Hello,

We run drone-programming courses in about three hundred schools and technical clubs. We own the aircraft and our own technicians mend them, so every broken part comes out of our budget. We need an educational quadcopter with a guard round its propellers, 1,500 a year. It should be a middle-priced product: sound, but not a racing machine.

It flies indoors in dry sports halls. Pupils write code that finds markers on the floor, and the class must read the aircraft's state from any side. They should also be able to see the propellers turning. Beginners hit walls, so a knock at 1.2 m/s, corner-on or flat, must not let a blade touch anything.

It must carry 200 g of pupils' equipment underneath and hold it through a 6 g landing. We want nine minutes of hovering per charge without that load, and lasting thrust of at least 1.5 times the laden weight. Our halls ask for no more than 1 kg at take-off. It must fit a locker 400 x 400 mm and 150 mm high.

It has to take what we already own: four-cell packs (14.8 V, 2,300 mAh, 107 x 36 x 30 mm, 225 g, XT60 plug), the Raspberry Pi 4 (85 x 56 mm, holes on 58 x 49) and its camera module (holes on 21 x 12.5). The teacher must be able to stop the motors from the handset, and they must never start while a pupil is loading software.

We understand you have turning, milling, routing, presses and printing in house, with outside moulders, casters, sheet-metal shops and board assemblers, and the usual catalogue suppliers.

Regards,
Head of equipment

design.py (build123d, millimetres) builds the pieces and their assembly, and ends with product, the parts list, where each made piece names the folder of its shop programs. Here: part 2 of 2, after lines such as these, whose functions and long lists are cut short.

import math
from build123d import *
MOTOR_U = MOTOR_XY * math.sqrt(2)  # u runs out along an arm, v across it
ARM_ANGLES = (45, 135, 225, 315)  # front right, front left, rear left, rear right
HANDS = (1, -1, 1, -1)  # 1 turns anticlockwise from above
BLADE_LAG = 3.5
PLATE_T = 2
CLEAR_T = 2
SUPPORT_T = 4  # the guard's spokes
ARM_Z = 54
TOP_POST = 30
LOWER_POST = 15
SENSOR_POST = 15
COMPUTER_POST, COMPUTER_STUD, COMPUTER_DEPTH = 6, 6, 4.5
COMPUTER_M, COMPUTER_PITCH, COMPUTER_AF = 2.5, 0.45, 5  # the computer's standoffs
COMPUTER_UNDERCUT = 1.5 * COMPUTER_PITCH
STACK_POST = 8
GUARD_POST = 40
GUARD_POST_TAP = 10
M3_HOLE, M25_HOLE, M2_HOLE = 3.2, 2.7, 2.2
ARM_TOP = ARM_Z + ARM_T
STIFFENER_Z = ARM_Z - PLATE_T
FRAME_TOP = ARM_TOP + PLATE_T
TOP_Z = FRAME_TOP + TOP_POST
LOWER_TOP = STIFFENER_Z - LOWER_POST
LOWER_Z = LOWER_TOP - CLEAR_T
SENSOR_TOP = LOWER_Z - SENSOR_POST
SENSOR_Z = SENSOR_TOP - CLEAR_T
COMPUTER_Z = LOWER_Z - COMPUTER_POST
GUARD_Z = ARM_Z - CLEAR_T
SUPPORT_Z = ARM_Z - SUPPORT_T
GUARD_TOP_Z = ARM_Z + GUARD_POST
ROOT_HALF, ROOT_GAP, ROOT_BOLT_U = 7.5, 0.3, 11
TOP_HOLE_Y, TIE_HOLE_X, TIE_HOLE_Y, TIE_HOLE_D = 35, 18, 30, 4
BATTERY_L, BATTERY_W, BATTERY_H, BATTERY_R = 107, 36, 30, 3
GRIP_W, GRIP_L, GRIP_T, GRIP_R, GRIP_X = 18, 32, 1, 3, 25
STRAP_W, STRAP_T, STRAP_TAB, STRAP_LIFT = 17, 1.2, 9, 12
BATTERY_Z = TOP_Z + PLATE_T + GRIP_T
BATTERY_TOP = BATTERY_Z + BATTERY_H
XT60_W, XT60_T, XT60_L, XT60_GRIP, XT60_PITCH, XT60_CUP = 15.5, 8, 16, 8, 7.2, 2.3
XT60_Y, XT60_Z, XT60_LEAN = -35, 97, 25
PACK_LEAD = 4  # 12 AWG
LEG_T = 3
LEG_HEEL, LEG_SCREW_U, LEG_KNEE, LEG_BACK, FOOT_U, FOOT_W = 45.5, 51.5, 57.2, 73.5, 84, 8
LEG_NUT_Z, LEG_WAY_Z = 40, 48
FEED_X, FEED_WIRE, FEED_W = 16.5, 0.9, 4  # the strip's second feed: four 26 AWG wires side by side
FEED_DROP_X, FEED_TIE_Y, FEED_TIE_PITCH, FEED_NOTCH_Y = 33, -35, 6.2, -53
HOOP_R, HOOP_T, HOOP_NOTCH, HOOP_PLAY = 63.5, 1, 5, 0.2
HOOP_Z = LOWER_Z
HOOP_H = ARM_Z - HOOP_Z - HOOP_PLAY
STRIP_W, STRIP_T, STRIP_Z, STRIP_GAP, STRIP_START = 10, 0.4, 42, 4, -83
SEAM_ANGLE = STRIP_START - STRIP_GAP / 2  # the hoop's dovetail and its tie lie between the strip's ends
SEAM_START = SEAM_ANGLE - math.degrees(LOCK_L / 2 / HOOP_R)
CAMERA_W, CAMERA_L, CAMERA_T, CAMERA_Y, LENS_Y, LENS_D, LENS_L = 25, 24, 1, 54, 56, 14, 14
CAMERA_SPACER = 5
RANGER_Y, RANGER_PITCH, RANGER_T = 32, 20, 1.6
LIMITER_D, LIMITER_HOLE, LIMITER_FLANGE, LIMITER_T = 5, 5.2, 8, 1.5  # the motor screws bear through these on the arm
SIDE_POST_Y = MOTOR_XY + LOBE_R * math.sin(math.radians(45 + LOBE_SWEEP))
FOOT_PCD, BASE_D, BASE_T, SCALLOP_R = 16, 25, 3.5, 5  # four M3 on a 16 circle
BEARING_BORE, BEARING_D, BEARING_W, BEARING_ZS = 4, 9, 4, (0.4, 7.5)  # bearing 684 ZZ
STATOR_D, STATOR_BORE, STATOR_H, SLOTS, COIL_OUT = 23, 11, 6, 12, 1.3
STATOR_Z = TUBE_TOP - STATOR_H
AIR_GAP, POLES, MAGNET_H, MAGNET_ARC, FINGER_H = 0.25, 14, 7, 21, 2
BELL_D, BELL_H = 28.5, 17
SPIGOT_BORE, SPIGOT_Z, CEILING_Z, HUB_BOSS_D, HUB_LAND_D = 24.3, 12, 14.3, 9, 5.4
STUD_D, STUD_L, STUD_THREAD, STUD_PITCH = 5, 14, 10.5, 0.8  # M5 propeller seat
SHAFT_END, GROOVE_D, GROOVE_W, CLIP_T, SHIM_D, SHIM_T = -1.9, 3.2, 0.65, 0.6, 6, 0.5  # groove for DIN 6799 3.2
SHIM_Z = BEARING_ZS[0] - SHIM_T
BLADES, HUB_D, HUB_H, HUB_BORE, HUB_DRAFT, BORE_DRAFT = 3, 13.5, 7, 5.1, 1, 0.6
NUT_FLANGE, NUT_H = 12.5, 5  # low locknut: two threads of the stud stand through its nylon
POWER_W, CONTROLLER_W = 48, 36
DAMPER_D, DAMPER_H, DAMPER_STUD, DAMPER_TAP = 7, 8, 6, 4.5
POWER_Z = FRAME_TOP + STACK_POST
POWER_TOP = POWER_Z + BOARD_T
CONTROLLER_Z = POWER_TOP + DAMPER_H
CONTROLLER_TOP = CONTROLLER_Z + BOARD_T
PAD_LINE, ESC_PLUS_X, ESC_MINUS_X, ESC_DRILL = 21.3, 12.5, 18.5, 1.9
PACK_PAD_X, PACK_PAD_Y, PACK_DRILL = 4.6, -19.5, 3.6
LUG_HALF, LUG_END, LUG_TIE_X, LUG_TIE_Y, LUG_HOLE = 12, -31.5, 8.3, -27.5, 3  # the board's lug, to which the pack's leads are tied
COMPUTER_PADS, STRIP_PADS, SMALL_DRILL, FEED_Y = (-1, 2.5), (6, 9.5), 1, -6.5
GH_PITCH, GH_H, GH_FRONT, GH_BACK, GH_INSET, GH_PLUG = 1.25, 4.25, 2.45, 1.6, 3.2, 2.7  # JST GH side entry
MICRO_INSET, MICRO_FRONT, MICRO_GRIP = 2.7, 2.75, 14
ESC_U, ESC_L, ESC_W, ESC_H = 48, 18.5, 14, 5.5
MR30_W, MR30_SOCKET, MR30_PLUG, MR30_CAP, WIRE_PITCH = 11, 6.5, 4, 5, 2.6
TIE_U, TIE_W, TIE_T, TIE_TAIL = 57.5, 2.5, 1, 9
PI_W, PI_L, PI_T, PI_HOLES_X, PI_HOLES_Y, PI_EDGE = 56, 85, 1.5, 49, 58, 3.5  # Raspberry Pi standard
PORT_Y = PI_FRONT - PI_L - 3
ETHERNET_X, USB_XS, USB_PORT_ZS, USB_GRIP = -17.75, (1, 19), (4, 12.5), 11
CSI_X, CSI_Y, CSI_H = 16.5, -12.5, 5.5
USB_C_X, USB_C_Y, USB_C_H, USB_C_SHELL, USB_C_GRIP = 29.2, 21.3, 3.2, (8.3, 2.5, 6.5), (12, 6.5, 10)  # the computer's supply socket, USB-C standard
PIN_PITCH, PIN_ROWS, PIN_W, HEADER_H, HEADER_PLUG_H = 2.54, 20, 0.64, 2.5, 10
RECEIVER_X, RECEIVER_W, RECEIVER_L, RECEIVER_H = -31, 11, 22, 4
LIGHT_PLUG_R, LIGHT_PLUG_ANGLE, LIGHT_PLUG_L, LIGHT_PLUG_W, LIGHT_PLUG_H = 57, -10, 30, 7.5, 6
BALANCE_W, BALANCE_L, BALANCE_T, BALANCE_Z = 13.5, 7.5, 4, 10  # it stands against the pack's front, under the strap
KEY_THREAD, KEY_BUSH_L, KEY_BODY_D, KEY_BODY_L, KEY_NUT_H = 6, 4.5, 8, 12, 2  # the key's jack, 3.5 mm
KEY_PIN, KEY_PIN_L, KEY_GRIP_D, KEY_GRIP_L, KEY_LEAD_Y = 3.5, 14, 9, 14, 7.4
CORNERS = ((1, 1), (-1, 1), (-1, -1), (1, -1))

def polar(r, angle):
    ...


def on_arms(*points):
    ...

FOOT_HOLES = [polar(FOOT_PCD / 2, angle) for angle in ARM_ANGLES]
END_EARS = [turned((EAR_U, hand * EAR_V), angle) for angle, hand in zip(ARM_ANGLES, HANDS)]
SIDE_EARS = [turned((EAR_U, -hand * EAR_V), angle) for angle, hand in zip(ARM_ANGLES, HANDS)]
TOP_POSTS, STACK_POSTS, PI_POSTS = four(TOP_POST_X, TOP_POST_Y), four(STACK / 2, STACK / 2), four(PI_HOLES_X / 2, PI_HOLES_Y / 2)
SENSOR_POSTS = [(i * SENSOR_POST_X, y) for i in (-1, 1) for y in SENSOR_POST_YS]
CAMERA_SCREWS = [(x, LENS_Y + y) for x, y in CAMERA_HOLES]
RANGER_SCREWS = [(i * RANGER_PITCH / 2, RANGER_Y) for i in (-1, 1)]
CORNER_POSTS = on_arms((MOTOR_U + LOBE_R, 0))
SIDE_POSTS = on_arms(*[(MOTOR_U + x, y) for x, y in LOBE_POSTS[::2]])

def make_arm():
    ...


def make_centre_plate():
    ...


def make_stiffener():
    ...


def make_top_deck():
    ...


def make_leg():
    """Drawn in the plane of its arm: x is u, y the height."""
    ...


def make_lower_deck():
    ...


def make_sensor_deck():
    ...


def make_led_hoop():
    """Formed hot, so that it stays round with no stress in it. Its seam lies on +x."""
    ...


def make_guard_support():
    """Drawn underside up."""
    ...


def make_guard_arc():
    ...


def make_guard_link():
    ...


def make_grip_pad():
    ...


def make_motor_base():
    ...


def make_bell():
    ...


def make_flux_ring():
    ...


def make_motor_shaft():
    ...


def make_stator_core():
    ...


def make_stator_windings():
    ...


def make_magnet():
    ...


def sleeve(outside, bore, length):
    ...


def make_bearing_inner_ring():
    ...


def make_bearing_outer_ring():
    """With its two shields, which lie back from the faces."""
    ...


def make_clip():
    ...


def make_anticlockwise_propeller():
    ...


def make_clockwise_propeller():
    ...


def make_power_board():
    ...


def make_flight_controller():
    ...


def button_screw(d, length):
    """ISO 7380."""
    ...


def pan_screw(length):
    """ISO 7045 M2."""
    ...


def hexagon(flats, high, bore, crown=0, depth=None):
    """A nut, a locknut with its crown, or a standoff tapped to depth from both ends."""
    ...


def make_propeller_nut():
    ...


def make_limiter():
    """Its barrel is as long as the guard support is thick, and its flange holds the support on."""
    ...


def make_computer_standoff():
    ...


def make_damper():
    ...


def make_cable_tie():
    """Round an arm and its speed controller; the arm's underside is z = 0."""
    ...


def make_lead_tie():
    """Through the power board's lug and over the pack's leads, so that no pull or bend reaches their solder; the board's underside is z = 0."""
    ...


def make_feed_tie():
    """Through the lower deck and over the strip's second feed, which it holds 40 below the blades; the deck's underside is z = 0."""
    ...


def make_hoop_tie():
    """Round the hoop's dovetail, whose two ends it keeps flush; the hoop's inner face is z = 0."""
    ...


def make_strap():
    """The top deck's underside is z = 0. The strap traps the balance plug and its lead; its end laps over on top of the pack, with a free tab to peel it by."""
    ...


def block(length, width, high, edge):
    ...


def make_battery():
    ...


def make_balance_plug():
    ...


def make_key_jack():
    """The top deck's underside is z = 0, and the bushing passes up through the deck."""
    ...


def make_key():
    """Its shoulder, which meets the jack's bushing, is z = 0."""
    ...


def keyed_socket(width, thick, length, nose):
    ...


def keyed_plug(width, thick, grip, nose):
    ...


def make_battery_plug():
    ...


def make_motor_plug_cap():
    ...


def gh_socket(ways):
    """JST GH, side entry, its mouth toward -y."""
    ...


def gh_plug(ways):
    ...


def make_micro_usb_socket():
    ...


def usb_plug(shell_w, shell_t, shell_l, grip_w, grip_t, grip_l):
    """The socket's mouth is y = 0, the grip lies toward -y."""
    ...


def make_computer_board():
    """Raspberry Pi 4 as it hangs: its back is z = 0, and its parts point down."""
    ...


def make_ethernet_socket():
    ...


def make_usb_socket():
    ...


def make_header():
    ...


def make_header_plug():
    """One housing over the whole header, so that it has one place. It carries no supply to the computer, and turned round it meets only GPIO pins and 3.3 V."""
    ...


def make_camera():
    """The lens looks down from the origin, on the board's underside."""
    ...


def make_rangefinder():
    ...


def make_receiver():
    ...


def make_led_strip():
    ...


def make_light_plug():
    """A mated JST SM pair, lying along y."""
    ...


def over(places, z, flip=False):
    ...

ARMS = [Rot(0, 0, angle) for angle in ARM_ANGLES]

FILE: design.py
MOTORS = [arm * Pos(MOTOR_U, 0, ARM_TOP) for arm in ARMS]
ROTORS = [motor * Rot(0, 0, -hand * BLADE_LAG) for motor, hand in zip(MOTORS, HANDS)]
SIDES = [Rot(0, 0, angle - 45) for angle in ARM_ANGLES]
OUTWARD = [arm * Pos(0, 0, ARM_TOP + ESC_H / 2) * Plane.YZ.location for arm in ARMS]  # z runs out along the arm
MR30_U = ESC_U + ESC_L + MR30_SOCKET
XT60 = Pos(0, XT60_Y, XT60_Z) * Rot(-XT60_LEAN, 0, 0)
LIGHT_PLUG = Rot(0, 0, LIGHT_PLUG_ANGLE) * Pos(LIGHT_PLUG_R, 0, LOWER_TOP)
PARTS_Z = COMPUTER_Z - PI_T
CAMERA_Z = SENSOR_TOP + CAMERA_SPACER


def at_edge(width, inset, angle, z):
    """A socket on a board's edge; angle 0 opens to the rear."""
    return Rot(0, 0, angle) * Pos(0, inset - width / 2, z)


SUPPLY_SOCKETS = [at_edge(POWER_W, GH_INSET, 180, POWER_TOP), at_edge(CONTROLLER_W, GH_INSET, 180, CONTROLLER_TOP)]
FEED_SOCKET = Pos(0, FEED_Y) * at_edge(POWER_W, GH_INSET, 90, POWER_TOP)
SIGNAL_SOCKET = at_edge(CONTROLLER_W, GH_INSET, 0, CONTROLLER_TOP)
RADIO_SOCKET = at_edge(CONTROLLER_W, GH_INSET, 270, CONTROLLER_TOP)
KEY_LEAD_SOCKET = Pos(0, KEY_LEAD_Y) * RADIO_SOCKET
KEY_JACK = Pos(-TIE_HOLE_X, TIE_HOLE_Y, TOP_Z)
MICRO_SOCKET = at_edge(CONTROLLER_W, MICRO_INSET, 90, CONTROLLER_TOP)
MICRO_PLUG = MICRO_SOCKET * Pos(0, -MICRO_FRONT, 1.3)
USB_PLUG = Pos(USB_XS[1], PORT_Y, PARTS_Z - USB_PORT_ZS[0])
USB_C_PLUG = Pos(USB_C_X, USB_C_Y, PARTS_Z - USB_C_H / 2) * Rot(0, 0, 90)
HEADER_PLUG = Pos(-PI_HOLES_X / 2, 0, PARTS_Z - HEADER_H)
BALANCE_PLUG = Pos(0, BATTERY_W / 2, BATTERY_Z + BALANCE_Z)


# ======== Wiring

def spot(place, x=0, y=0, z=0):
    return tuple((place * Pos(x, y, z)).position)


def lead(d, finish, *corners):
    """A cable along straight runs between corners, each rounded to 3.4 diameters."""
    points = [Vector(c) for c in corners]
    ways = [(b - a).normalized() for a, b in zip(points, points[1:])]
    through = [(points[0], ways[0])]
    for corner, into, out in zip(points[1:], ways, ways[1:]):
        radius, half = 3.4 * max(d, 0.6), math.radians(into.get_angle(out)) / 2
        reach, crown = radius * math.tan(half), radius * (1 / math.cos(half) - 1)
        if half < 0.08:
            through.append((corner, (into + out).normalized()))
            continue
        if (corner - into * reach - through[-1][0]).dot(into) > 0.3:
            through.append((corner - into * reach, into))
        if half > 0.3:
            through.append((corner + (out - into).normalized() * crown, (into + out).normalized()))
        through.append((corner + out * reach, out))
    if (points[-1] - through[-1][0]).dot(ways[-1]) < 0.3:
        through.pop()
    through.append((points[-1], ways[-1]))
    return {"d": d, "finish": finish, "through": [["frame", [round(v, 2) for v in at], [round(v, 3) for v in way]] for at, way in through]}


def wiring():
    red, black, white, blue = "red rubber", "black rubber", "white plastic", "blue plastic"
    cables = []
    # battery, 12 AWG, to its plug, and from the socket under the lead tie to the power board
    for side, finish, loop in ((-1, red, [(-52, -12, 0), (-46, 5, 6), (-25, -7, 2), (-14, -9, 6)]), (1, black, [(-49, -16, 0), (-49, -12, 4), (-40, -2, 8), (-6, -6, 6)])):
        x, flat = side * XT60_PITCH / 2, POWER_TOP + PACK_LEAD / 2
        drop = (XT60_Z - flat) / math.cos(math.radians(XT60_LEAN))
        cables.append(lead(PACK_LEAD, finish, *[(a, b, BATTERY_TOP + c) for a, b, c in loop], spot(XT60, x, 0, XT60_L + XT60_GRIP + 11), spot(XT60, x, 0, XT60_L + XT60_GRIP - XT60_CUP)))
        cables.append(lead(PACK_LEAD, finish, spot(XT60, x), spot(XT60, x, 0, -drop), (side * PACK_PAD_X, PACK_PAD_Y, flat)))
    face, high, end = BATTERY_W / 2, BATTERY_TOP - 7, spot(BALANCE_PLUG, BALANCE_L / 2, BALANCE_T / 2)  # balance lead, under the strap and back to its plug
    cables.append(lead(1.6, red, (-50, face, high), (-44, face + 5.5, high), (-18, face + 3.5, high), (-12, face + 0.9, high), (12, face + 0.9, high),
                       (31, face + 4, high), (31, face + 4, end[2]), (12, *end[1:]), end))
    low, pin_z, pin_y = FRAME_TOP + 1.2, CONTROLLER_TOP + GH_H / 2, -GH_FRONT - GH_PLUG
    for arm, hand, (i, j) in zip(ARMS, HANDS, CORNERS):
        # 18 AWG to the speed controller, its signal pair, and the motor's three 20 AWG phases
        for finish, x, v in ((red, ESC_PLUS_X, 5.3), (black, ESC_MINUS_X, 2.6)):
            cables.append(lead(2, finish, (i * x, j * PAD_LINE, POWER_Z), (i * x, j * PAD_LINE, low), spot(arm, 39, hand * v, low), spot(arm, ESC_U, hand * v, low)))
        start = spot(SIGNAL_SOCKET, i * (2 + j) * GH_PITCH, pin_y, GH_H / 2)
        way = [(start[0], -29, pin_z), (i * 16, -25, pin_z - 3)] if j < 0 else [(start[0], -25, pin_z), (i * 21.5, -22, TOP_Z - 3), (i * 21.5, 23, TOP_Z - 3)]
        cables.append(lead(1.1, white, start, *way, spot(arm, 40, hand * 4, low + 2.5), spot(arm, ESC_U, hand * 4, low + 1.6)))
        for v in (-WIRE_PITCH, 0, WIRE_PITCH):
            out = MR30_U + MR30_PLUG + MR30_CAP
            cables.append(lead(1.8, black, spot(arm, out, v, ARM_TOP + ESC_H / 2), spot(arm, out + 4, v, ARM_TOP + ESC_H / 2), spot(arm, out + 13, v, ARM_TOP + 1.1),
                               spot(arm, MOTOR_U - 14, v, ARM_TOP + 1.1), spot(arm, MOTOR_U - 9, 0.8 * v, ARM_TOP + STATOR_Z - COIL_OUT)))
    for k in range(6):  # six-way supply and sensing lead
        a, b = (spot(socket, (k - 2.5) * GH_PITCH, pin_y, GH_H / 2) for socket in SUPPLY_SOCKETS)
        cables.append(lead(0.9, red if k < 2 else black, a, (a[0], a[1] + 4, a[2]), (b[0], a[1] + 4, b[2]), b))
    start = spot(RADIO_SOCKET, 0, pin_y, GH_H / 2)  # receiver, four ways
    cables.append(lead(1, black, start, (RECEIVER_X, 0, pin_z), (RECEIVER_X, -8, pin_z), (RECEIVER_X, -8, TOP_Z - RECEIVER_H)))
    start, end = spot(KEY_LEAD_SOCKET, 0, pin_y, GH_H / 2), spot(KEY_JACK, z=-KEY_BODY_L)  # the key's jack, two ways
    cables.append(lead(1, white, start, (-23.8, start[1], pin_z), (-23.8, 18, pin_z), (*end[:2], pin_z - 12), end))
    a, b = spot(MICRO_PLUG, 0, -MICRO_GRIP), spot(USB_PLUG, 7.75, -USB_GRIP / 2)  # USB
    cables.append(lead(3, black, a, (43.5, 0, a[2]), (42, 0, b[2]), (38, b[1], b[2]), b))
    for finish, y, side in ((red, COMPUTER_PADS[0], -1), (black, COMPUTER_PADS[1], 1)):  # 5 V to the computer's USB-C plug
        end = spot(USB_C_PLUG, -USB_C_GRIP[0] / 2, 3 - USB_C_GRIP[2], 0.8 * side)
        cables.append(lead(1.4, finish, (-PAD_LINE, y, POWER_Z), (-PAD_LINE, y, low + 1.5), (end[0], y, low + 1.5), (end[0], y, end[2]), end))
    end = spot(HEADER_PLUG, PIN_PITCH / 2, 7.5 * PIN_PITCH, -HEADER_PLUG_H)  # rangefinder, four ways
    start = (0, RANGER_Y - 5.5, SENSOR_Z - RANGER_T - 1.5)
    cables.append(lead(1, white, start, (0, 20, start[2]), (-12, 19, end[2] - 4), (*end[:2], end[2] - 4), end))
    start, under = (0, CAMERA_Y - CAMERA_L / 2, CAMERA_Z + CAMERA_T + 1.2), PARTS_Z - CSI_H  # camera ribbon
    cables.append(lead(0.3, white, start, (0, 38.5, start[2]), (0, 36, under - 1), (0, 18, under - 1), (CSI_X, 0, under - 4), (CSI_X, CSI_Y, under - 4), (CSI_X, CSI_Y, under)))
    pad = lambda angle, z, out=0: (*polar(HOOP_R + HOOP_T + STRIP_T + out, angle), STRIP_Z + z)
    for finish, y, side in ((red, STRIP_PADS[0], -1), (black, STRIP_PADS[1], 1)):  # 5 V through the light's plug to the strip
        x, z = side * 1.25, LIGHT_PLUG_H / 2 - 0.5
        cables.append(lead(1.3, finish, (PAD_LINE, y, POWER_Z), (PAD_LINE, y, low + 1.5), (37, y + 2, low + 1.5), (47, y + 9, LOWER_TOP + 9),
                           spot(LIGHT_PLUG, x, 25 + 2 * side, z), spot(LIGHT_PLUG, x, LIGHT_PLUG_L / 2, z)))
        way_z = LEG_WAY_Z - 0.8 * side
        cables.append(lead(1.3, finish, spot(LIGHT_PLUG, x, -LIGHT_PLUG_L / 2, z), spot(LIGHT_PLUG, x, -LIGHT_PLUG_L / 2 - 3, z), spot(ARMS[3], TIE_U - 1, 6, way_z),
                           spot(ARMS[3], TIE_U + 2, -12, way_z), (*polar(61, -63), ARM_Z + 3.5 - side), (*polar(69, -68), ARM_Z + 3.5 - side),
                           (23, -75, STRIP_Z + 7 - 2 * side), (14, -73, STRIP_Z + 5.5 - 2.5 * side), pad(STRIP_START + 1, 5.5 - 2.5 * side)))
    # second feed and its return: straight down between the right arms, under the rear one to its tie on the deck, and out under the hoop
    for k, (finish, height) in enumerate(((black, 2.5), (black, 3.5), (red, 7.5), (red, 8.5))):
        start, across = spot(FEED_SOCKET, (k - 1.5) * GH_PITCH, pin_y, GH_H / 2), (k - 1.5) * FEED_W / 4
        x, flat, under, far = FEED_X - across, LOWER_TOP + FEED_WIRE / 2, LOWER_Z - 2, -75 - 1.2 * across
        cables.append(lead(FEED_WIRE, finish, start, (FEED_DROP_X, FEED_Y + 1 + across, start[2]), (FEED_DROP_X - 0.6 * across, FEED_Y + 1 + 0.8 * across, STIFFENER_Z - 3),
                           (x, FEED_TIE_Y + 5 + across / 3, flat), (x, FEED_NOTCH_Y - 1.5, flat), (x, FEED_NOTCH_Y - 6.5, under), (x, far, under),
                           (x - 6, far - 1.5, STRIP_Z + height), pad(STRIP_START - STRIP_GAP - 1, height)))
    start = spot(HEADER_PLUG, -PIN_PITCH / 2, -9.5 * PIN_PITCH, -HEADER_PLUG_H)  # the strip's data
    cables.append(lead(1.1, blue, start, (*start[:2], start[2] - 4.5), (-31, -40, start[2] - 4.5), (-27, -60, 17), (-3, -58.5, 28), (10, -69, 32), (11.5, -73, STRIP_Z + 4), pad(STRIP_START + 1, 5.5)))
    return cables


if __name__ == "__main__":
    arm, leg, support, arc, link = make_arm(), make_leg(), make_guard_support(), make_guard_arc(), make_guard_link()
    base, bell, ring, shaft, magnet = make_motor_base(), make_bell(), make_flux_ring(), make_motor_shaft(), make_magnet()
    core, windings, clip, shim = make_stator_core(), make_stator_windings(), make_clip(), sleeve(SHIM_D, BEARING_BORE, SHIM_T)
    inner_ring, outer_ring = make_bearing_inner_ring(), make_bearing_outer_ring()
    anticlockwise, clockwise, propeller_nut = make_anticlockwise_propeller(), make_clockwise_propeller(), make_propeller_nut()
    m3x8, m3x10, m3x12, m3x20 = (button_screw(3, length) for length in (8, 10, 12, 20))
    m25x5, m2x8, m2x12, limiter = button_screw(2.5, 5), pan_screw(8), pan_screw(12), make_limiter()
    locknut, m3_nut, m25_locknut, m2_locknut = hexagon(5.5, 2.4, 3, crown=1.6), hexagon(5.5, 2.4, 3), hexagon(5, 2, 2.5, crown=0.75), hexagon(4, 1.6, 2, crown=0.6)
    guard_post, sensor_post, stack_post, computer_post = hexagon(5.5, GUARD_POST, 3, depth=GUARD_POST_TAP), hexagon(5.5, SENSOR_POST, 3), hexagon(5.5, STACK_POST, 3), make_computer_standoff()
    top_post, lower_post, spacer, damper = sleeve(6, 3, TOP_POST), sleeve(6, 3, LOWER_POST), sleeve(4, M2_HOLE, CAMERA_SPACER), make_damper()
    esc, tie, pad, usb_socket = block(ESC_L, ESC_W, ESC_H, 1), make_cable_tie(), make_grip_pad(), make_usb_socket()
    motor_socket, motor_plug, cap = keyed_socket(MR30_W, ESC_H, MR30_SOCKET, 5), keyed_plug(MR30_W, ESC_H, MR30_PLUG, 5), make_motor_plug_cap()
    supply_socket, supply_plug = gh_socket(6), gh_plug(6)
    root_bolts, foot_screws = on_arms((ROOT_BOLT_U, 0)) + SIDE_EARS, on_arms(*[(MOTOR_U + x, y) for x, y in FOOT_HOLES])

    assembly = Compound(children=[
        Pos(0, 0, STIFFENER_Z) * make_stiffener(),  # Stiffener-1
        *[place * (Pos(0, 0, ARM_Z) if hand > 0 else Pos(0, 0, ARM_TOP) * Rot(180, 0, 0)) * arm for place, hand in zip(ARMS, HANDS)],  # Arm
        Pos(0, 0, ARM_TOP) * make_centre_plate(),  # Centre plate-1
        *[place * m3x12 for place in over(root_bolts, FRAME_TOP)],  # Frame bolt
        *[place * locknut for place in over(root_bolts, STIFFENER_Z, True)],  # Frame locknut
        *[place * lower_post for place in over(END_EARS, LOWER_TOP)],  # Lower standoff
        *[place * top_post for place in over(TOP_POSTS, FRAME_TOP)],  # Top standoff
        *[place * m3x12 for place in over(END_EARS, FRAME_TOP) + over(TOP_POSTS, STIFFENER_Z, True)],  # Standoff screw
        *[place * stack_post for place in over(STACK_POSTS, FRAME_TOP)],  # Stack standoff
        *[place * m3x20 for place in over(STACK_POSTS, STIFFENER_Z, True)],  # Stack screw

        *[motor * base for motor in MOTORS],  # Motor base
        *[motor * Pos(0, 0, z) * outer_ring for motor in MOTORS for z in BEARING_ZS],  # Bearing outer ring
        *[motor * Pos(0, 0, z) * inner_ring for motor in MOTORS for z in BEARING_ZS],  # Bearing inner ring
        *[motor * Pos(0, 0, STATOR_Z) * core for motor in MOTORS],  # Stator core
        *[motor * Pos(0, 0, STATOR_Z) * windings for motor in MOTORS],  # Stator windings
        *[rotor * bell for rotor in ROTORS[::2]],  # Bell
        *[rotor * bell for rotor in ROTORS[1::2]],  # Left-hand bell
        *[rotor * ring for rotor in ROTORS],  # Flux ring
        *[rotor * Pos(0, 0, SPIGOT_Z - MAGNET_H) * Rot(0, 0, 360 * k / POLES) * magnet for rotor in ROTORS for k in range(POLES)],  # Magnet
        *[rotor * shaft for rotor in ROTORS],  # Motor shaft
        *[rotor * Pos(0, 0, SHIM_Z) * shim for rotor in ROTORS],  # Shim
        *[motor * Pos(0, 0, SHIM_Z - CLIP_T) * clip for motor in MOTORS],  # Shaft clip
        *[place * limiter for place in over(foot_screws, SUPPORT_Z)],  # Compression limiter
        *[place * m3x12 for place in over(foot_screws, SUPPORT_Z - LIMITER_T, True)],  # Motor screw
        *[rotor * Pos(0, 0, BELL_H) * anticlockwise for rotor in ROTORS[::2]],  # Anticlockwise propeller
        *[rotor * Pos(0, 0, BELL_H) * clockwise for rotor in ROTORS[1::2]],  # Clockwise propeller
        *[rotor * Pos(0, 0, BELL_H + HUB_H) * propeller_nut for rotor in ROTORS[::2]],  # Red propeller nut
        *[rotor * Pos(0, 0, BELL_H + HUB_H) * propeller_nut for rotor in ROTORS[1::2]],  # Black propeller nut

        *[place * Pos(MOTOR_U, 0, ARM_Z) * Rot(180, 0, 0) * support for place in ARMS],  # Guard support
        *[place * Pos(MOTOR_U, 0, GUARD_TOP_Z) * arc for place in ARMS],  # Guard arc
        *[side * Pos(0, SIDE_POST_Y, z) * link for z in (GUARD_Z - CLEAR_T, GUARD_TOP_Z + CLEAR_T) for side in SIDES],  # Guard link
        *[place * guard_post for place in over(CORNER_POSTS + SIDE_POSTS, ARM_Z)],  # Guard post
        *[place * m3x10 for place in over(CORNER_POSTS, SUPPORT_Z, True)],  # Spoke screw
        *[place * m3x10 for place in over(CORNER_POSTS, GUARD_TOP_Z + CLEAR_T)],  # Corner post screw
        *[place * m3x10 for place in over(SIDE_POSTS, GUARD_Z - CLEAR_T, True) + over(SIDE_POSTS, GUARD_TOP_Z + 2 * CLEAR_T)],  # Side post screw

        Pos(0, 0, POWER_Z) * make_power_board(),  # Power board-1
        Pos(0, LUG_TIE_Y, POWER_Z) * Rot(0, 0, 90) * make_lead_tie(),  # Lead tie-1
        *[place * damper for place in over(STACK_POSTS, POWER_TOP)],  # Damper
        Pos(0, 0, CONTROLLER_Z) * make_flight_controller(),  # Flight controller-1
        *[place * m3_nut for place in over(STACK_POSTS, CONTROLLER_TOP)],  # Controller nut
        *[place * supply_socket for place in SUPPLY_SOCKETS],  # Supply socket
        *[place * supply_plug for place in SUPPLY_SOCKETS],  # Supply plug
        FEED_SOCKET * gh_socket(4),  # Feed socket-1
        FEED_SOCKET * gh_plug(4),  # Feed plug-1
        SIGNAL_SOCKET * gh_socket(8),  # Signal socket-1
        SIGNAL_SOCKET * gh_plug(8),  # Signal plug-1
        RADIO_SOCKET * gh_socket(4),  # Radio socket-1
        RADIO_SOCKET * gh_plug(4),  # Radio plug-1
        KEY_LEAD_SOCKET * gh_socket(2),  # Key lead socket-1
        KEY_LEAD_SOCKET * gh_plug(2),  # Key lead plug-1
        MICRO_SOCKET * make_micro_usb_socket(),  # Micro USB socket-1
        MICRO_PLUG * usb_plug(6.85, 1.8, 4, 10, 6, MICRO_GRIP),  # Micro USB plug-1
        *[place * Pos(ESC_U + ESC_L / 2, 0, ARM_TOP) * esc for place in ARMS],  # Speed controller
        *[place * Pos(0, 0, ESC_U + ESC_L) * motor_socket for place in OUTWARD],  # Motor socket
        *[place * Pos(0, 0, MR30_U) * motor_plug for place in OUTWARD],  # Motor plug
        *[place * Pos(0, 0, MR30_U + MR30_PLUG) * cap for place in OUTWARD],  # Motor plug cap
        *[place * Pos(TIE_U, 0, ARM_Z) * Rot(0, 0, turn) * tie for place, turn in zip(ARMS, (0, 180, 0, 0))],  # Cable tie

        Pos(0, 0, LOWER_Z) * make_lower_deck(),  # Lower deck-1
        *[place * m3x10 for place in over(END_EARS, LOWER_Z, True)],  # Lower deck screw
        *[place * Pos(0, LEG_T / 2, 0) * Rot(90, 0, 0) * leg for place in ARMS],  # Leg
        *[place * Pos(LEG_SCREW_U, 0, LEG_NUT_Z) * locknut for place in ARMS],  # Leg nut
        *[place * m3x10 for place in over(on_arms((LEG_SCREW_U, 0)), LOWER_Z, True)],  # Leg screw
        Pos(0, 0, HOOP_Z) * Rot(0, 0, SEAM_START) * make_led_hoop(),  # LED hoop-1
        Rot(0, 0, SEAM_ANGLE) * Pos(HOOP_R, 0, HOOP_Z + HOOP_H / 2) * Plane.YZ.location * make_hoop_tie(),  # Hoop tie-1
        Pos(0, 0, STRIP_Z) * Rot(0, 0, STRIP_START) * make_led_strip(),  # LED strip-1
        Pos(FEED_X, FEED_TIE_Y, LOWER_Z) * Rot(0, 0, 90) * make_feed_tie(),  # Feed tie-1
        LIGHT_PLUG * make_light_plug(),  # Light plug-1
        *[place * computer_post for place in over(PI_POSTS, LOWER_Z, True)],  # Computer standoff
        *[place * m25x5 for place in over(PI_POSTS, PARTS_Z, True)],  # Computer standoff screw
        *[place * m25_locknut for place in over(PI_POSTS, LOWER_TOP)],  # Computer nut
        Pos(0, 0, COMPUTER_Z) * make_computer_board(),  # Computer board-1
        Pos(ETHERNET_X, PORT_Y, PARTS_Z) * make_ethernet_socket(),  # Ethernet socket-1
        *[Pos(x, PORT_Y, PARTS_Z) * usb_socket for x in USB_XS],  # USB socket
        Pos(-PI_HOLES_X / 2, 0, PARTS_Z) * make_header(),  # Computer header-1
        HEADER_PLUG * make_header_plug(),  # Header plug-1
        USB_C_PLUG * usb_plug(*USB_C_SHELL, *USB_C_GRIP),  # USB-C plug-1
        USB_PLUG * usb_plug(12, 4.5, 9, 15.5, 7.5, USB_GRIP),  # USB plug-1
        *[place * sensor_post for place in over(SENSOR_POSTS, SENSOR_TOP)],  # Sensor standoff
        *[place * m3x8 for place in over(SENSOR_POSTS, LOWER_TOP) + over(SENSOR_POSTS, SENSOR_Z, True)],  # Sensor deck screw
        Pos(0, 0, SENSOR_Z) * make_sensor_deck(),  # Sensor deck-1
        *[place * spacer for place in over(CAMERA_SCREWS, SENSOR_TOP)],  # Camera spacer
        Pos(0, LENS_Y, CAMERA_Z) * make_camera(),  # Camera-1
        *[place * m2x12 for place in over(CAMERA_SCREWS, SENSOR_Z, True)],  # Camera screw
        Pos(0, RANGER_Y, SENSOR_Z) * make_rangefinder(),  # Rangefinder-1
        *[place * m2x8 for place in over(RANGER_SCREWS, SENSOR_TOP)],  # Rangefinder screw
        *[place * m2_locknut for place in over(CAMERA_SCREWS, CAMERA_Z + CAMERA_T) + over(RANGER_SCREWS, SENSOR_Z - RANGER_T, True)],  # Sensor nut

        Pos(0, 0, TOP_Z) * make_top_deck(),  # Top deck-1
        *[place * m3x10 for place in over(TOP_POSTS, TOP_Z + PLATE_T)],  # Top deck screw
        Pos(RECEIVER_X, 0, TOP_Z) * make_receiver(),  # Receiver-1
        KEY_JACK * make_key_jack(),  # Key jack-1
        KEY_JACK * Pos(0, 0, PLATE_T) * hexagon(8, KEY_NUT_H, KEY_THREAD),  # Key jack nut-1
        KEY_JACK * Pos(0, 0, KEY_BUSH_L) * make_key(),  # Key-1
        *[Pos(i * GRIP_X, 0, TOP_Z + PLATE_T) * pad for i in (-1, 1)],  # Grip pad
        Pos(0, 0, BATTERY_Z) * make_battery(),  # Battery-1
        BALANCE_PLUG * make_balance_plug(),  # Balance plug-1
        Pos(0, 0, TOP_Z) * make_strap(),  # Battery strap-1
        XT60 * keyed_socket(XT60_W, XT60_T, XT60_L, 8),  # Battery socket-1
        XT60 * Pos(0, 0, XT60_L) * make_battery_plug(),  # Battery plug-1
    ])

    def copies(name, last, first=1):
        return [f"{name}-{k}" for k in range(first, last + 1)]

    def put(names, way=None, travel=20):
        return {"put": names, "from": way, "travel": travel} if way else {"put": names}

    def made(name, material, finish, **more):
        return {name: {"folder": name.lower().replace(" ", "_"), "material": material, "finish": finish, **more}}

    def unit(name, material, finish, grams, **more):
        return {"bought": name, "material": material, "finish": finish, "grams": grams, **more}

    def thread(d, start, end, male=False, at=(0, 0), **more):
        return {"male": male, "d": d, "pitch": {2.5: 0.45, 3: 0.5, 5: STUD_PITCH, KEY_THREAD: 0.5}[d], "from": [*at, start], "to": [*at, end], **more}

    def screws(size, *names):
        return {name: {"bought": size, "finish": "blackened steel"} for name in names}

    def nylon_post(d, length, grams, threads=None):
        return unit(f"nylon hexagon standoff M{d} x {length}, female-female", "PA6", "black plastic", grams, threads=threads or [thread(d, 0, length)])

    def outward(k, sign=1):
        return [*polar(sign, ARM_ANGLES[k]), 0]

    ABOVE, BELOW = [0, 0, 1], [0, 0, -1]
    CARBON = ("phenolic laminate", "#2c2c2e plastic")
    ROTOR_NAMES = ["front right rotor", "front left rotor", "rear left rotor", "rear right rotor"]
    PROPELLERS = [f"{hand} propeller-{n}" for n in (1, 2) for hand in ("Anticlockwise", "Clockwise")]
    PROPELLER_NUTS = [f"{colour} propeller nut-{n}" for n in (1, 2) for colour in ("Red", "Black")]
    BELLS = [f"{bell}-{n}" for n in (1, 2) for bell in ("Bell", "Left-hand bell")]
    MOTOR = "brushless outrunner motor 2306, 2400 KV, 16.8 V 40 A, balanced, from a set of two with right-hand and two with left-hand M5 stud"
    ESC = "sleeved brushless speed controller 30 A (40 A burst), 16.8 V, with MR30 socket"
    COMPUTER = "Raspberry Pi 4 single-board computer, 5 V 6 W"
    BATTERY = "lithium polymer battery pack 4S, 14.8 V, 2300 mAh, 45C, with balance lead"
    MOTOR_PLUG = "MR30 three-pole plug with cap, 30 A (40 A burst)"
    JACK = "panel jack socket 3.5 mm, two poles, M6 x 0.5 bushing, with nut"

    def fixed_parts(n):
        return [f"Motor base-{n}", f"Stator core-{n}", f"Stator windings-{n}", *copies("Bearing outer ring", 2 * n, 2 * n - 1)]

    def turning_parts(n):
        return [BELLS[n - 1], f"Flux ring-{n}", f"Motor shaft-{n}", f"Shim-{n}", f"Shaft clip-{n}", *copies("Bearing inner ring", 2 * n, 2 * n - 1), *copies("Magnet", n * POLES, (n - 1) * POLES + 1)]

    product = {
        "name": "Educational quadcopter with propeller guard",
        "yearly": 1500,
        "pieces": {
            **made("Arm", *CARBON), **made("Centre plate", *CARBON), **made("Stiffener", *CARBON), **made("Top deck", *CARBON), **made("Leg", *CARBON),
            **made("Guard support", "PC", "clear"), **made("Guard arc", "PC", "clear"), **made("Guard link", "PC", "clear"),
            **made("Lower deck", "PC", "clear"), **made("Sensor deck", "PC", "clear"), **made("LED hoop", "PC", "clear"),
            **made("Grip pad", "rubber", "black rubber"),
            **made("Anticlockwise propeller", "PC", "#1a1a1e plastic"), **made("Clockwise propeller", "PC", "#1a1a1e plastic"),
            **made("Power board", "FR4", "black plastic"), **made("Flight controller", "FR4", "black plastic"),
            "Motor base": unit(MOTOR, "aluminium", "#d8232f anodised", 3.5, threads=[thread(3, 0, BASE_T, at=at) for at in FOOT_HOLES]),
            **{name: unit(MOTOR, "aluminium", "#d8232f anodised", 4.7, threads=[thread(STUD_D, BELL_H + STUD_L, BELL_H + STUD_L - STUD_THREAD, male=True, left=left)])
               for name, left in (("Bell", False), ("Left-hand bell", True))},
            "Flux ring": unit(MOTOR, "steel", "#d8232f paint", 5.8), "Motor shaft": unit(MOTOR, "stainless steel", "stainless steel", 1.7), "Magnet": unit(MOTOR, "neodymium", "nickel", 0.38),
            "Stator core": unit(MOTOR, "electrical steel", "#5d7a3a paint", 7), "Stator windings": unit(MOTOR, "copper", "copper", 6),
            "Bearing outer ring": unit(MOTOR, "bearing steel", "steel", 0.7), "Bearing inner ring": unit(MOTOR, "bearing steel", "steel", 0.35),
            "Shim": unit(MOTOR, "brass", "brass", 0.05), "Shaft clip": unit(MOTOR, "spring steel", "blackened steel", 0.1),

            # Tightened to 1 N m. The clockwise rotors have the black, left-hand nuts, so that drag and a blade's knock tighten all four.
            **{f"{colour} propeller nut": unit(f"low flanged nylon-insert lock nut M5, {hand}-hand, aluminium, {colour.lower()}", "aluminium", f"{shade} anodised", 0.6,
                                               threads=[thread(STUD_D, 0, NUT_H, left=hand == "left")])
               for colour, shade, hand in (("Red", "#d8232f", "right"), ("Black", "black", "left"))},
            "Compression limiter": unit(f"flanged compression limiter for M3, barrel 5 x {SUPPORT_T}, flange 8 x 1.5, aluminium", "aluminium", "black anodised", 0.3),
            # Screws into aluminium and brass have a dry nylon patch, since liquid thread locker cracks polycarbonate; nylon standoffs grip by themselves.
            **screws("ISO7380 M3x12", "Frame bolt"), **screws("ISO7380 M3x12 with locking patch", "Standoff screw", "Motor screw"), **screws("ISO7380 M3x20", "Stack screw"),
            **screws("ISO7380 M3x10", "Side post screw", "Spoke screw", "Corner post screw", "Leg screw"), **screws("ISO7380 M3x10 with locking patch", "Lower deck screw", "Top deck screw"),
            **screws("ISO7380 M3x8", "Sensor deck screw"),  # two longer ones would meet inside the standoff
            **screws("ISO7380 M2.5x5 with locking patch", "Computer standoff screw"), **screws("ISO10511 M2.5", "Computer nut"),
            **screws("ISO7045 M2x12", "Camera screw"), **screws("ISO7045 M2x8", "Rangefinder screw"), **screws("ISO10511 M2", "Sensor nut"),
            **screws("ISO4032 M3", "Controller nut"),  # set with thread locker, as the dampers are: a locknut's drag would twist the rubber
            "Frame locknut": {"bought": "ISO10511 M3"}, "Leg nut": {"bought": "ISO10511 M3"},
            "Top standoff": unit(f"aluminium round spacer M3 x {TOP_POST}, threaded, outside 6", "aluminium", "black anodised", 1.8, threads=[thread(3, 0, TOP_POST)]),
            "Lower standoff": unit(f"aluminium round spacer M3 x {LOWER_POST}, threaded, outside 6", "aluminium", "black anodised", 0.9, threads=[thread(3, 0, LOWER_POST)]),
            "Guard post": nylon_post(3, GUARD_POST, 1.1, [thread(3, 0, GUARD_POST_TAP), thread(3, GUARD_POST, GUARD_POST - GUARD_POST_TAP)]),
            "Sensor standoff": nylon_post(3, SENSOR_POST, 0.35), "Stack standoff": nylon_post(3, STACK_POST, 0.2),
            "Computer standoff": unit(f"male-female hexagon standoff M2.5 x {COMPUTER_POST} + {COMPUTER_STUD}, 5 across flats, brass", "brass", "brass", 1.15,
                                      threads=[thread(COMPUTER_M, -COMPUTER_UNDERCUT, -COMPUTER_STUD, male=True), thread(COMPUTER_M, COMPUTER_POST, COMPUTER_POST - COMPUTER_DEPTH)]),
            "Camera spacer": unit("round spacer M2 x 5, bore 2.2, outside 4, nylon", "PA6", "black plastic", 0.05),
            "Damper": unit("anti-vibration mount 7 x 8, M3 stud and tapped hole", "rubber on steel ends", "black rubber", 1, threads=[thread(3, DAMPER_H, DAMPER_H + DAMPER_STUD, male=True), thread(3, 0, DAMPER_TAP)]),
            **{name: unit("cable tie 2.5 x 100, nylon, 80 N", "pa66", "black plastic", 0.3, flexible=True) for name in ("Cable tie", "Lead tie", "Hoop tie")},
            "Feed tie": unit("short cable tie 2.5 x 60, nylon, 80 N", "pa66", "black plastic", 0.15),
            "Battery strap": unit("hook-and-loop battery strap 17 x 200", "fabric", "#303034 fabric", 4, flexible=True),
            "Battery": unit(BATTERY, "pouch cells in shrink wrap", "#202224 plastic", 224),
            "Balance plug": unit(BATTERY, "PA6", "white plastic", 1),
            "Battery plug": unit("XT60 battery plug, two poles, 60 A (100 A for 10 s)", "PA6", "yellow plastic", 3.5),
            "Battery socket": unit("XT60 socket, two poles, 60 A (100 A for 10 s)", "PA6", "yellow plastic", 3.5),
            "Speed controller": unit(ESC, "circuit board in a sleeve", "#161618 plastic", 6.5),
            "Motor socket": unit(ESC, "PA6", "yellow plastic", 1),
            "Motor plug": unit(MOTOR_PLUG, "PA6", "yellow plastic", 1), "Motor plug cap": unit(MOTOR_PLUG, "PA6", "grey plastic", 0.3),
            **{f"{name} {part.lower()}": unit(f"JST GH {ways}-way {part.lower()}, 1.25 pitch, 1 A a way", "PA6", "white plastic", 0.2)
               for name, ways in (("Supply", 6), ("Feed", 4), ("Signal", 8), ("Radio", 4), ("Key lead", 2)) for part in ("Socket", "Plug")},
            "Micro USB socket": unit("micro-B USB socket", "stainless steel", "nickel", 0.3),
            "Micro USB plug": unit("micro-B USB plug, short, moulded on its cable", "PVC", "black plastic", 2),
            "USB plug": unit("USB-A plug, right-angled, moulded on its cable", "PVC", "#2a2a2c plastic", 4),
            "Computer board": unit(COMPUTER, "FR4", "#2f6b3a plastic", 26),
            "Ethernet socket": unit(COMPUTER, "steel", "nickel", 6), "USB socket": unit(COMPUTER, "steel", "nickel", 5.5), "Computer header": unit(COMPUTER, "PA6", "black plastic", 3),
            "Header plug": unit("crimp plug 2 x 20, 2.54 pitch, all contacts fitted", "PA6", "black plastic", 3),
            "USB-C plug": unit("USB-C supply plug, right-angled, moulded on two 20 AWG leads, 3 A", "PVC", "black plastic", 2),
            "Camera": unit("camera module, 5 megapixels, wide-angle lens, 3.3 V", "FR4", "#2a2c2a plastic", 9),
            "Rangefinder": unit("laser rangefinder sensor module VL53L1X, 4 m, 3.3 V", "FR4", "#3a2a5a plastic", 1.5),
            "Receiver": unit("radio receiver 2.4 GHz, serial output, 5 V", "circuit board in a sleeve", "#202020 plastic", 2),
            "Key jack": unit(JACK, "PA6", "black plastic", 2.5, threads=[thread(KEY_THREAD, 0, KEY_BUSH_L, male=True)]),
            "Key jack nut": unit(JACK, "brass", "nickel", 0.45, threads=[thread(KEY_THREAD, 0, KEY_NUT_H)]),
            "Key": unit("jack plug 3.5 mm, two poles, joined inside, red", "PA6", "#d8232f plastic", 2.5),
            "LED strip": unit("addressable LED strip, 60 LEDs, 5 V 15 W, 330 ohm at its data input, self-adhesive", "flexible circuit", "white plastic", 16, flexible=True),
            "Light plug": unit("JST SM two-way plug and socket, 3 A", "PA6", "black plastic", 1.5),
        },
        "bodies": {"frame": ["Stiffener-1"],
                   **{name: [*turning_parts(n), PROPELLERS[n - 1], PROPELLER_NUTS[n - 1]] for n, name in enumerate(ROTOR_NAMES, 1)}},
        "joins": [
            *[join for n in range(1, 5) for join in (
                [f"Speed controller-{n}", f"Arm-{n}", "glue"], [f"Cable tie-{n}", f"Speed controller-{n}", "tie"], [f"Motor plug-{n}", f"Motor socket-{n}", "press"])],
            *[[socket, "Power board-1", "solder"] for socket in ("Supply socket-1", "Feed socket-1")],
            *[[socket, "Computer board-1", "solder"] for socket in ("Ethernet socket-1", *copies("USB socket", 2), "Computer header-1")],
            *[[socket, "Flight controller-1", "solder"] for socket in ("Supply socket-2", "Signal socket-1", "Radio socket-1", "Key lead socket-1", "Micro USB socket-1")],
            *[[f"{name} plug-{n}", f"{name} socket-{n}", "press"] for name, n in (("Supply", 1), ("Supply", 2), ("Feed", 1), ("Signal", 1), ("Radio", 1), ("Key lead", 1), ("Micro USB", 1), ("Battery", 1))],
            ["Key-1", "Key jack-1", "press"], ["USB plug-1", "USB socket-2", "press"], ["Header plug-1", "Computer header-1", "press"], ["USB-C plug-1", "Computer board-1", "press"],
            ["LED strip-1", "LED hoop-1", "glue"], ["Light plug-1", "Lower deck-1", "glue"], ["Receiver-1", "Top deck-1", "glue"],
            *[[pad, "Top deck-1", "glue"] for pad in copies("Grip pad", 2)],
            ["Battery strap-1", "Battery-1", "tie"], ["Battery strap-1", "Top deck-1", "tie"], ["Battery strap-1", "Balance plug-1", "tie"],
            ["Lead tie-1", "Power board-1", "tie"], ["Hoop tie-1", "LED hoop-1", "tie"], ["Feed tie-1", "Lower deck-1", "tie"],
        ],
        "joints": [{"name": name, "type": "hinge", "on": "frame", "moves": name, "at": spot(motor, z=STATOR_Z), "axis": [0, 0, hand]} for name, motor, hand in zip(ROTOR_NAMES, MOTORS, HANDS)],
        # 2400 rpm/V is 0.004 N m/A. At 780 g a rotor hovers at 10,000 rpm on 0.026 N m, lifts 7.6 N on 24 A lasting, and 13 N on 40 A in a burst
        "drives": [{"joint": name, "by": [f"Stator core-{n}", f"Flux ring-{n}"], "rated": 0.095, "peak": 0.16, "speed": 156000, "brake": False} for n, name in enumerate(ROTOR_NAMES, 1)],
        # A payload hangs from the deck's four spare holes, shared between the computer's two sides
        "tools": [{"on": "Lower deck-1", "at": [0, 0, LOWER_Z], "payload_kg": 0.2}],
        "balances": True,
        # Rails:
        #   pack 14.8 V (16.8 V full), 103 A at most: battery, XT60, 12 AWG pair, power board, and its four shunts in the return. Hovering without payload takes about 16 A, and would take 12 A at 780 g.
        #     Any one motor may take its 24 A, or 40 A in a burst; the flight controller reads the shunts, and takes back the common throttle so that
        #     the four together stay within 60 A lasting and 100 A for 10 s, which is what plug, leads and pack bear
        #     Four hybrid polymer capacitors of 270 uF, one at each speed controller's pads, take the switching ripple: 2.5 A each in a hover, 4.9 A and 0.3 W at 60 A
        #   5 V 4 A from the power board's first converter (2 A fuse at its input): computer, through its USB-C socket
        #   5 V 4 A from its second converter (2 A fuse, off under 12 V): LED strip, half through the JST SM plug and half, with its own return, from the four-way GH socket
        #   5 V 3 A from its third converter (1 A fuse, runs down to 6 V): flight controller and receiver alone, 0.35 A on the six-way lead
        #   3.3 V 0.6 A from the flight controller's regulator: processor, inertial sensor, compass, barometer, card, output buffer
        # Each motor: three phases and an MR30 plug from the speed controller on its arm, which has an 18 AWG pair from the power board
        #   and a signal pair from the flight controller's eight-way socket; it commutates by back-EMF, and there is no brake or encoder.
        # Camera: ribbon to the computer. Rangefinder: four-way I2C lead to the computer's header. LED data: blue wire from header pin 40.
        # The pack and the motors' branch have no fuse or cut-out, which would drop the aircraft: the flight controller reads voltage and current on the six-way lead, and lands when the pack is low.
        # Stop: the handset's kill switch ends the four signals and turns their buffer off; pulling the XT60 cuts every rail.
        #   The buffer is off, and all four signals are pulled low, until the armed processor enables it: so also at power-up, in reset and while it is flashed.
        #   The key's jack stands in the line that enables the buffer, so with the key out nothing turns it on. A 10 ms filter there rides out a bounce of the contact.
        "cables": wiring(),
        "order": [
            put(["Stiffener-1"]), put(copies("Arm", 4), ABOVE), put(["Centre plate-1"], ABOVE),
            put(copies("Frame bolt", 8), ABOVE), put(copies("Frame locknut", 8), BELOW),
            put(copies("Standoff screw", 4), ABOVE), put(copies("Lower standoff", 4), BELOW),
            put(copies("Standoff screw", 8, 5) + copies("Stack screw", 4), BELOW), put(copies("Top standoff", 4) + copies("Stack standoff", 4), ABOVE),
            *[put(fixed_parts(n) + turning_parts(n), ABOVE) for n in range(1, 5)],
            put(copies("Guard support", 4), BELOW), put(copies("Compression limiter", 16), BELOW), put(copies("Motor screw", 16), BELOW),
            # All leads are soldered to the power board on the bench; it goes in with the speed controllers on them
            {"group": "power board", "steps": [put(["Power board-1"]), put(["Supply socket-1", "Feed socket-1"], ABOVE), {"put": ["Lead tie-1"], "in_place": "tied"}]},
            put(["@power board", *copies("Speed controller", 4), *copies("Motor socket", 4)], ABOVE, 40), put(copies("Damper", 4), ABOVE),
            *[{"put": [f"Motor plug-{n}", f"Motor plug cap-{n}"], "path": [outward(n - 1, 7), [0, 0, 20]]} for n in range(1, 5)],
            {"put": copies("Cable tie", 4), "in_place": "tied"},
            {"group": "flight controller", "steps": [put(["Flight controller-1"]), put(["Supply socket-2", "Signal socket-1", "Radio socket-1", "Key lead socket-1", "Micro USB socket-1"], ABOVE)]},
            put(["@flight controller"], ABOVE), put(copies("Controller nut", 4), ABOVE),
            put(copies("Supply plug", 2), [0, 1, 0], 10), put(["Signal plug-1"], [0, -1, 0], 10), put(["Radio plug-1", "Key lead plug-1"], [-1, 0, 0], 10), put(["Micro USB plug-1"], [1, 0, 0], 10),
            {"group": "hoop", "steps": [put(["LED hoop-1"]), {"put": ["Hoop tie-1"], "in_place": "tied"}, {"put": ["LED strip-1"], "in_place": "wound"}]},
            {"group": "undercarriage", "steps": [
                put(["Lower deck-1"]),
                put(copies("Sensor deck screw", 4), ABOVE), put(copies("Computer standoff", 4) + copies("Sensor standoff", 4), BELOW), put(copies("Computer nut", 4), ABOVE),
                *[step for n in range(1, 5) for step in (put([f"Leg-{n}"], outward(n - 1), 30), put([f"Leg nut-{n}"], outward(n % 4), 8))],
                put(copies("Leg screw", 4), BELOW), put(["Light plug-1"], ABOVE), put(["@hoop"], ABOVE, 25), {"put": ["Feed tie-1"], "in_place": "tied"}]},
            # The feed's plug comes up between the right arms. To change a leg, unplug it: the undercarriage comes off whole, by the four screws above the lower standoffs
            put(["@undercarriage"], BELOW, 30), put(copies("Lower deck screw", 4), BELOW), put(["Feed plug-1"], [1, 0, 0], 10),
            put(["Computer board-1", "Ethernet socket-1", *copies("USB socket", 2), "Computer header-1"], BELOW, 35), put(copies("Computer standoff screw", 4), BELOW),
            put(["Header plug-1"], BELOW), put(["USB plug-1"], [0, -1, 0]), put(["USB-C plug-1"], [1, 0, 0], 8),
            {"group": "sensors", "steps": [
                put(["Sensor deck-1"]), put(copies("Camera screw", 4), BELOW), put(copies("Camera spacer", 4), ABOVE), put(["Camera-1"], ABOVE), put(copies("Sensor nut", 4), ABOVE),
                put(copies("Rangefinder screw", 2), ABOVE), put(["Rangefinder-1"], BELOW), put(copies("Sensor nut", 6, 5), BELOW)]},
            put(["@sensors"], BELOW, 30), put(copies("Sensor deck screw", 8, 5), BELOW),
            put(copies("Guard link", 4), BELOW), put(copies("Spoke screw", 4) + copies("Side post screw", 8), BELOW), put(copies("Guard post", 12), ABOVE),
            put(copies("Guard arc", 4), ABOVE), put(copies("Guard link", 8, 5), ABOVE), put(copies("Corner post screw", 4) + copies("Side post screw", 16, 9), ABOVE),
            {"group": "top deck", "steps": [put(["Top deck-1"]), put(["Receiver-1"], BELOW), put(["Key jack-1"], BELOW), put(["Key jack nut-1"], ABOVE), put(copies("Grip pad", 2), ABOVE), {"put": ["Battery strap-1"], "in_place": "threaded"}]},
            put(["@top deck"], ABOVE), put(copies("Top deck screw", 4), ABOVE),
            put(PROPELLERS, ABOVE, 30), put(PROPELLER_NUTS, ABOVE),
            {"put": ["Battery-1", "Balance plug-1"], "path": [[-(BATTERY_L + STRAP_W) / 2 - 2, 0, 0], [0, 0, 40]]},
            # The socket has hung on its tied leads since the power board went in, and is now swung up; a hand holds it against the plug
            put(["Battery socket-1"], [0, -1, 0]), put(["Battery plug-1"], [0, *polar(1, 90 - XT60_LEAN)]),
            put(["Key-1"], ABOVE),
        ],
        "show": [{"light": True, "seconds": 0.5},
                 {"move": {name: 360 for name in ROTOR_NAMES}, "seconds": 1.5},
                 {"move": {name: 2520 for name in ROTOR_NAMES}, "seconds": 2.5, "steady": True},
                 {"move": {name: 2520 + (1800 if hand > 0 else 1080) for name, hand in zip(ROTOR_NAMES, HANDS)}, "seconds": 1.5, "steady": True}],
        "spec": {"size": [355, 355, 125], "grams": 780, "volts": 14.8, "run_hours": 0.15,
                 "loads": [{"on": "Motor base-1", "newtons": 13, "way": ABOVE}, {"on": "Lower deck-1", "newtons": 12, "way": BELOW}]},  # full thrust; the payload at 6 g
    }
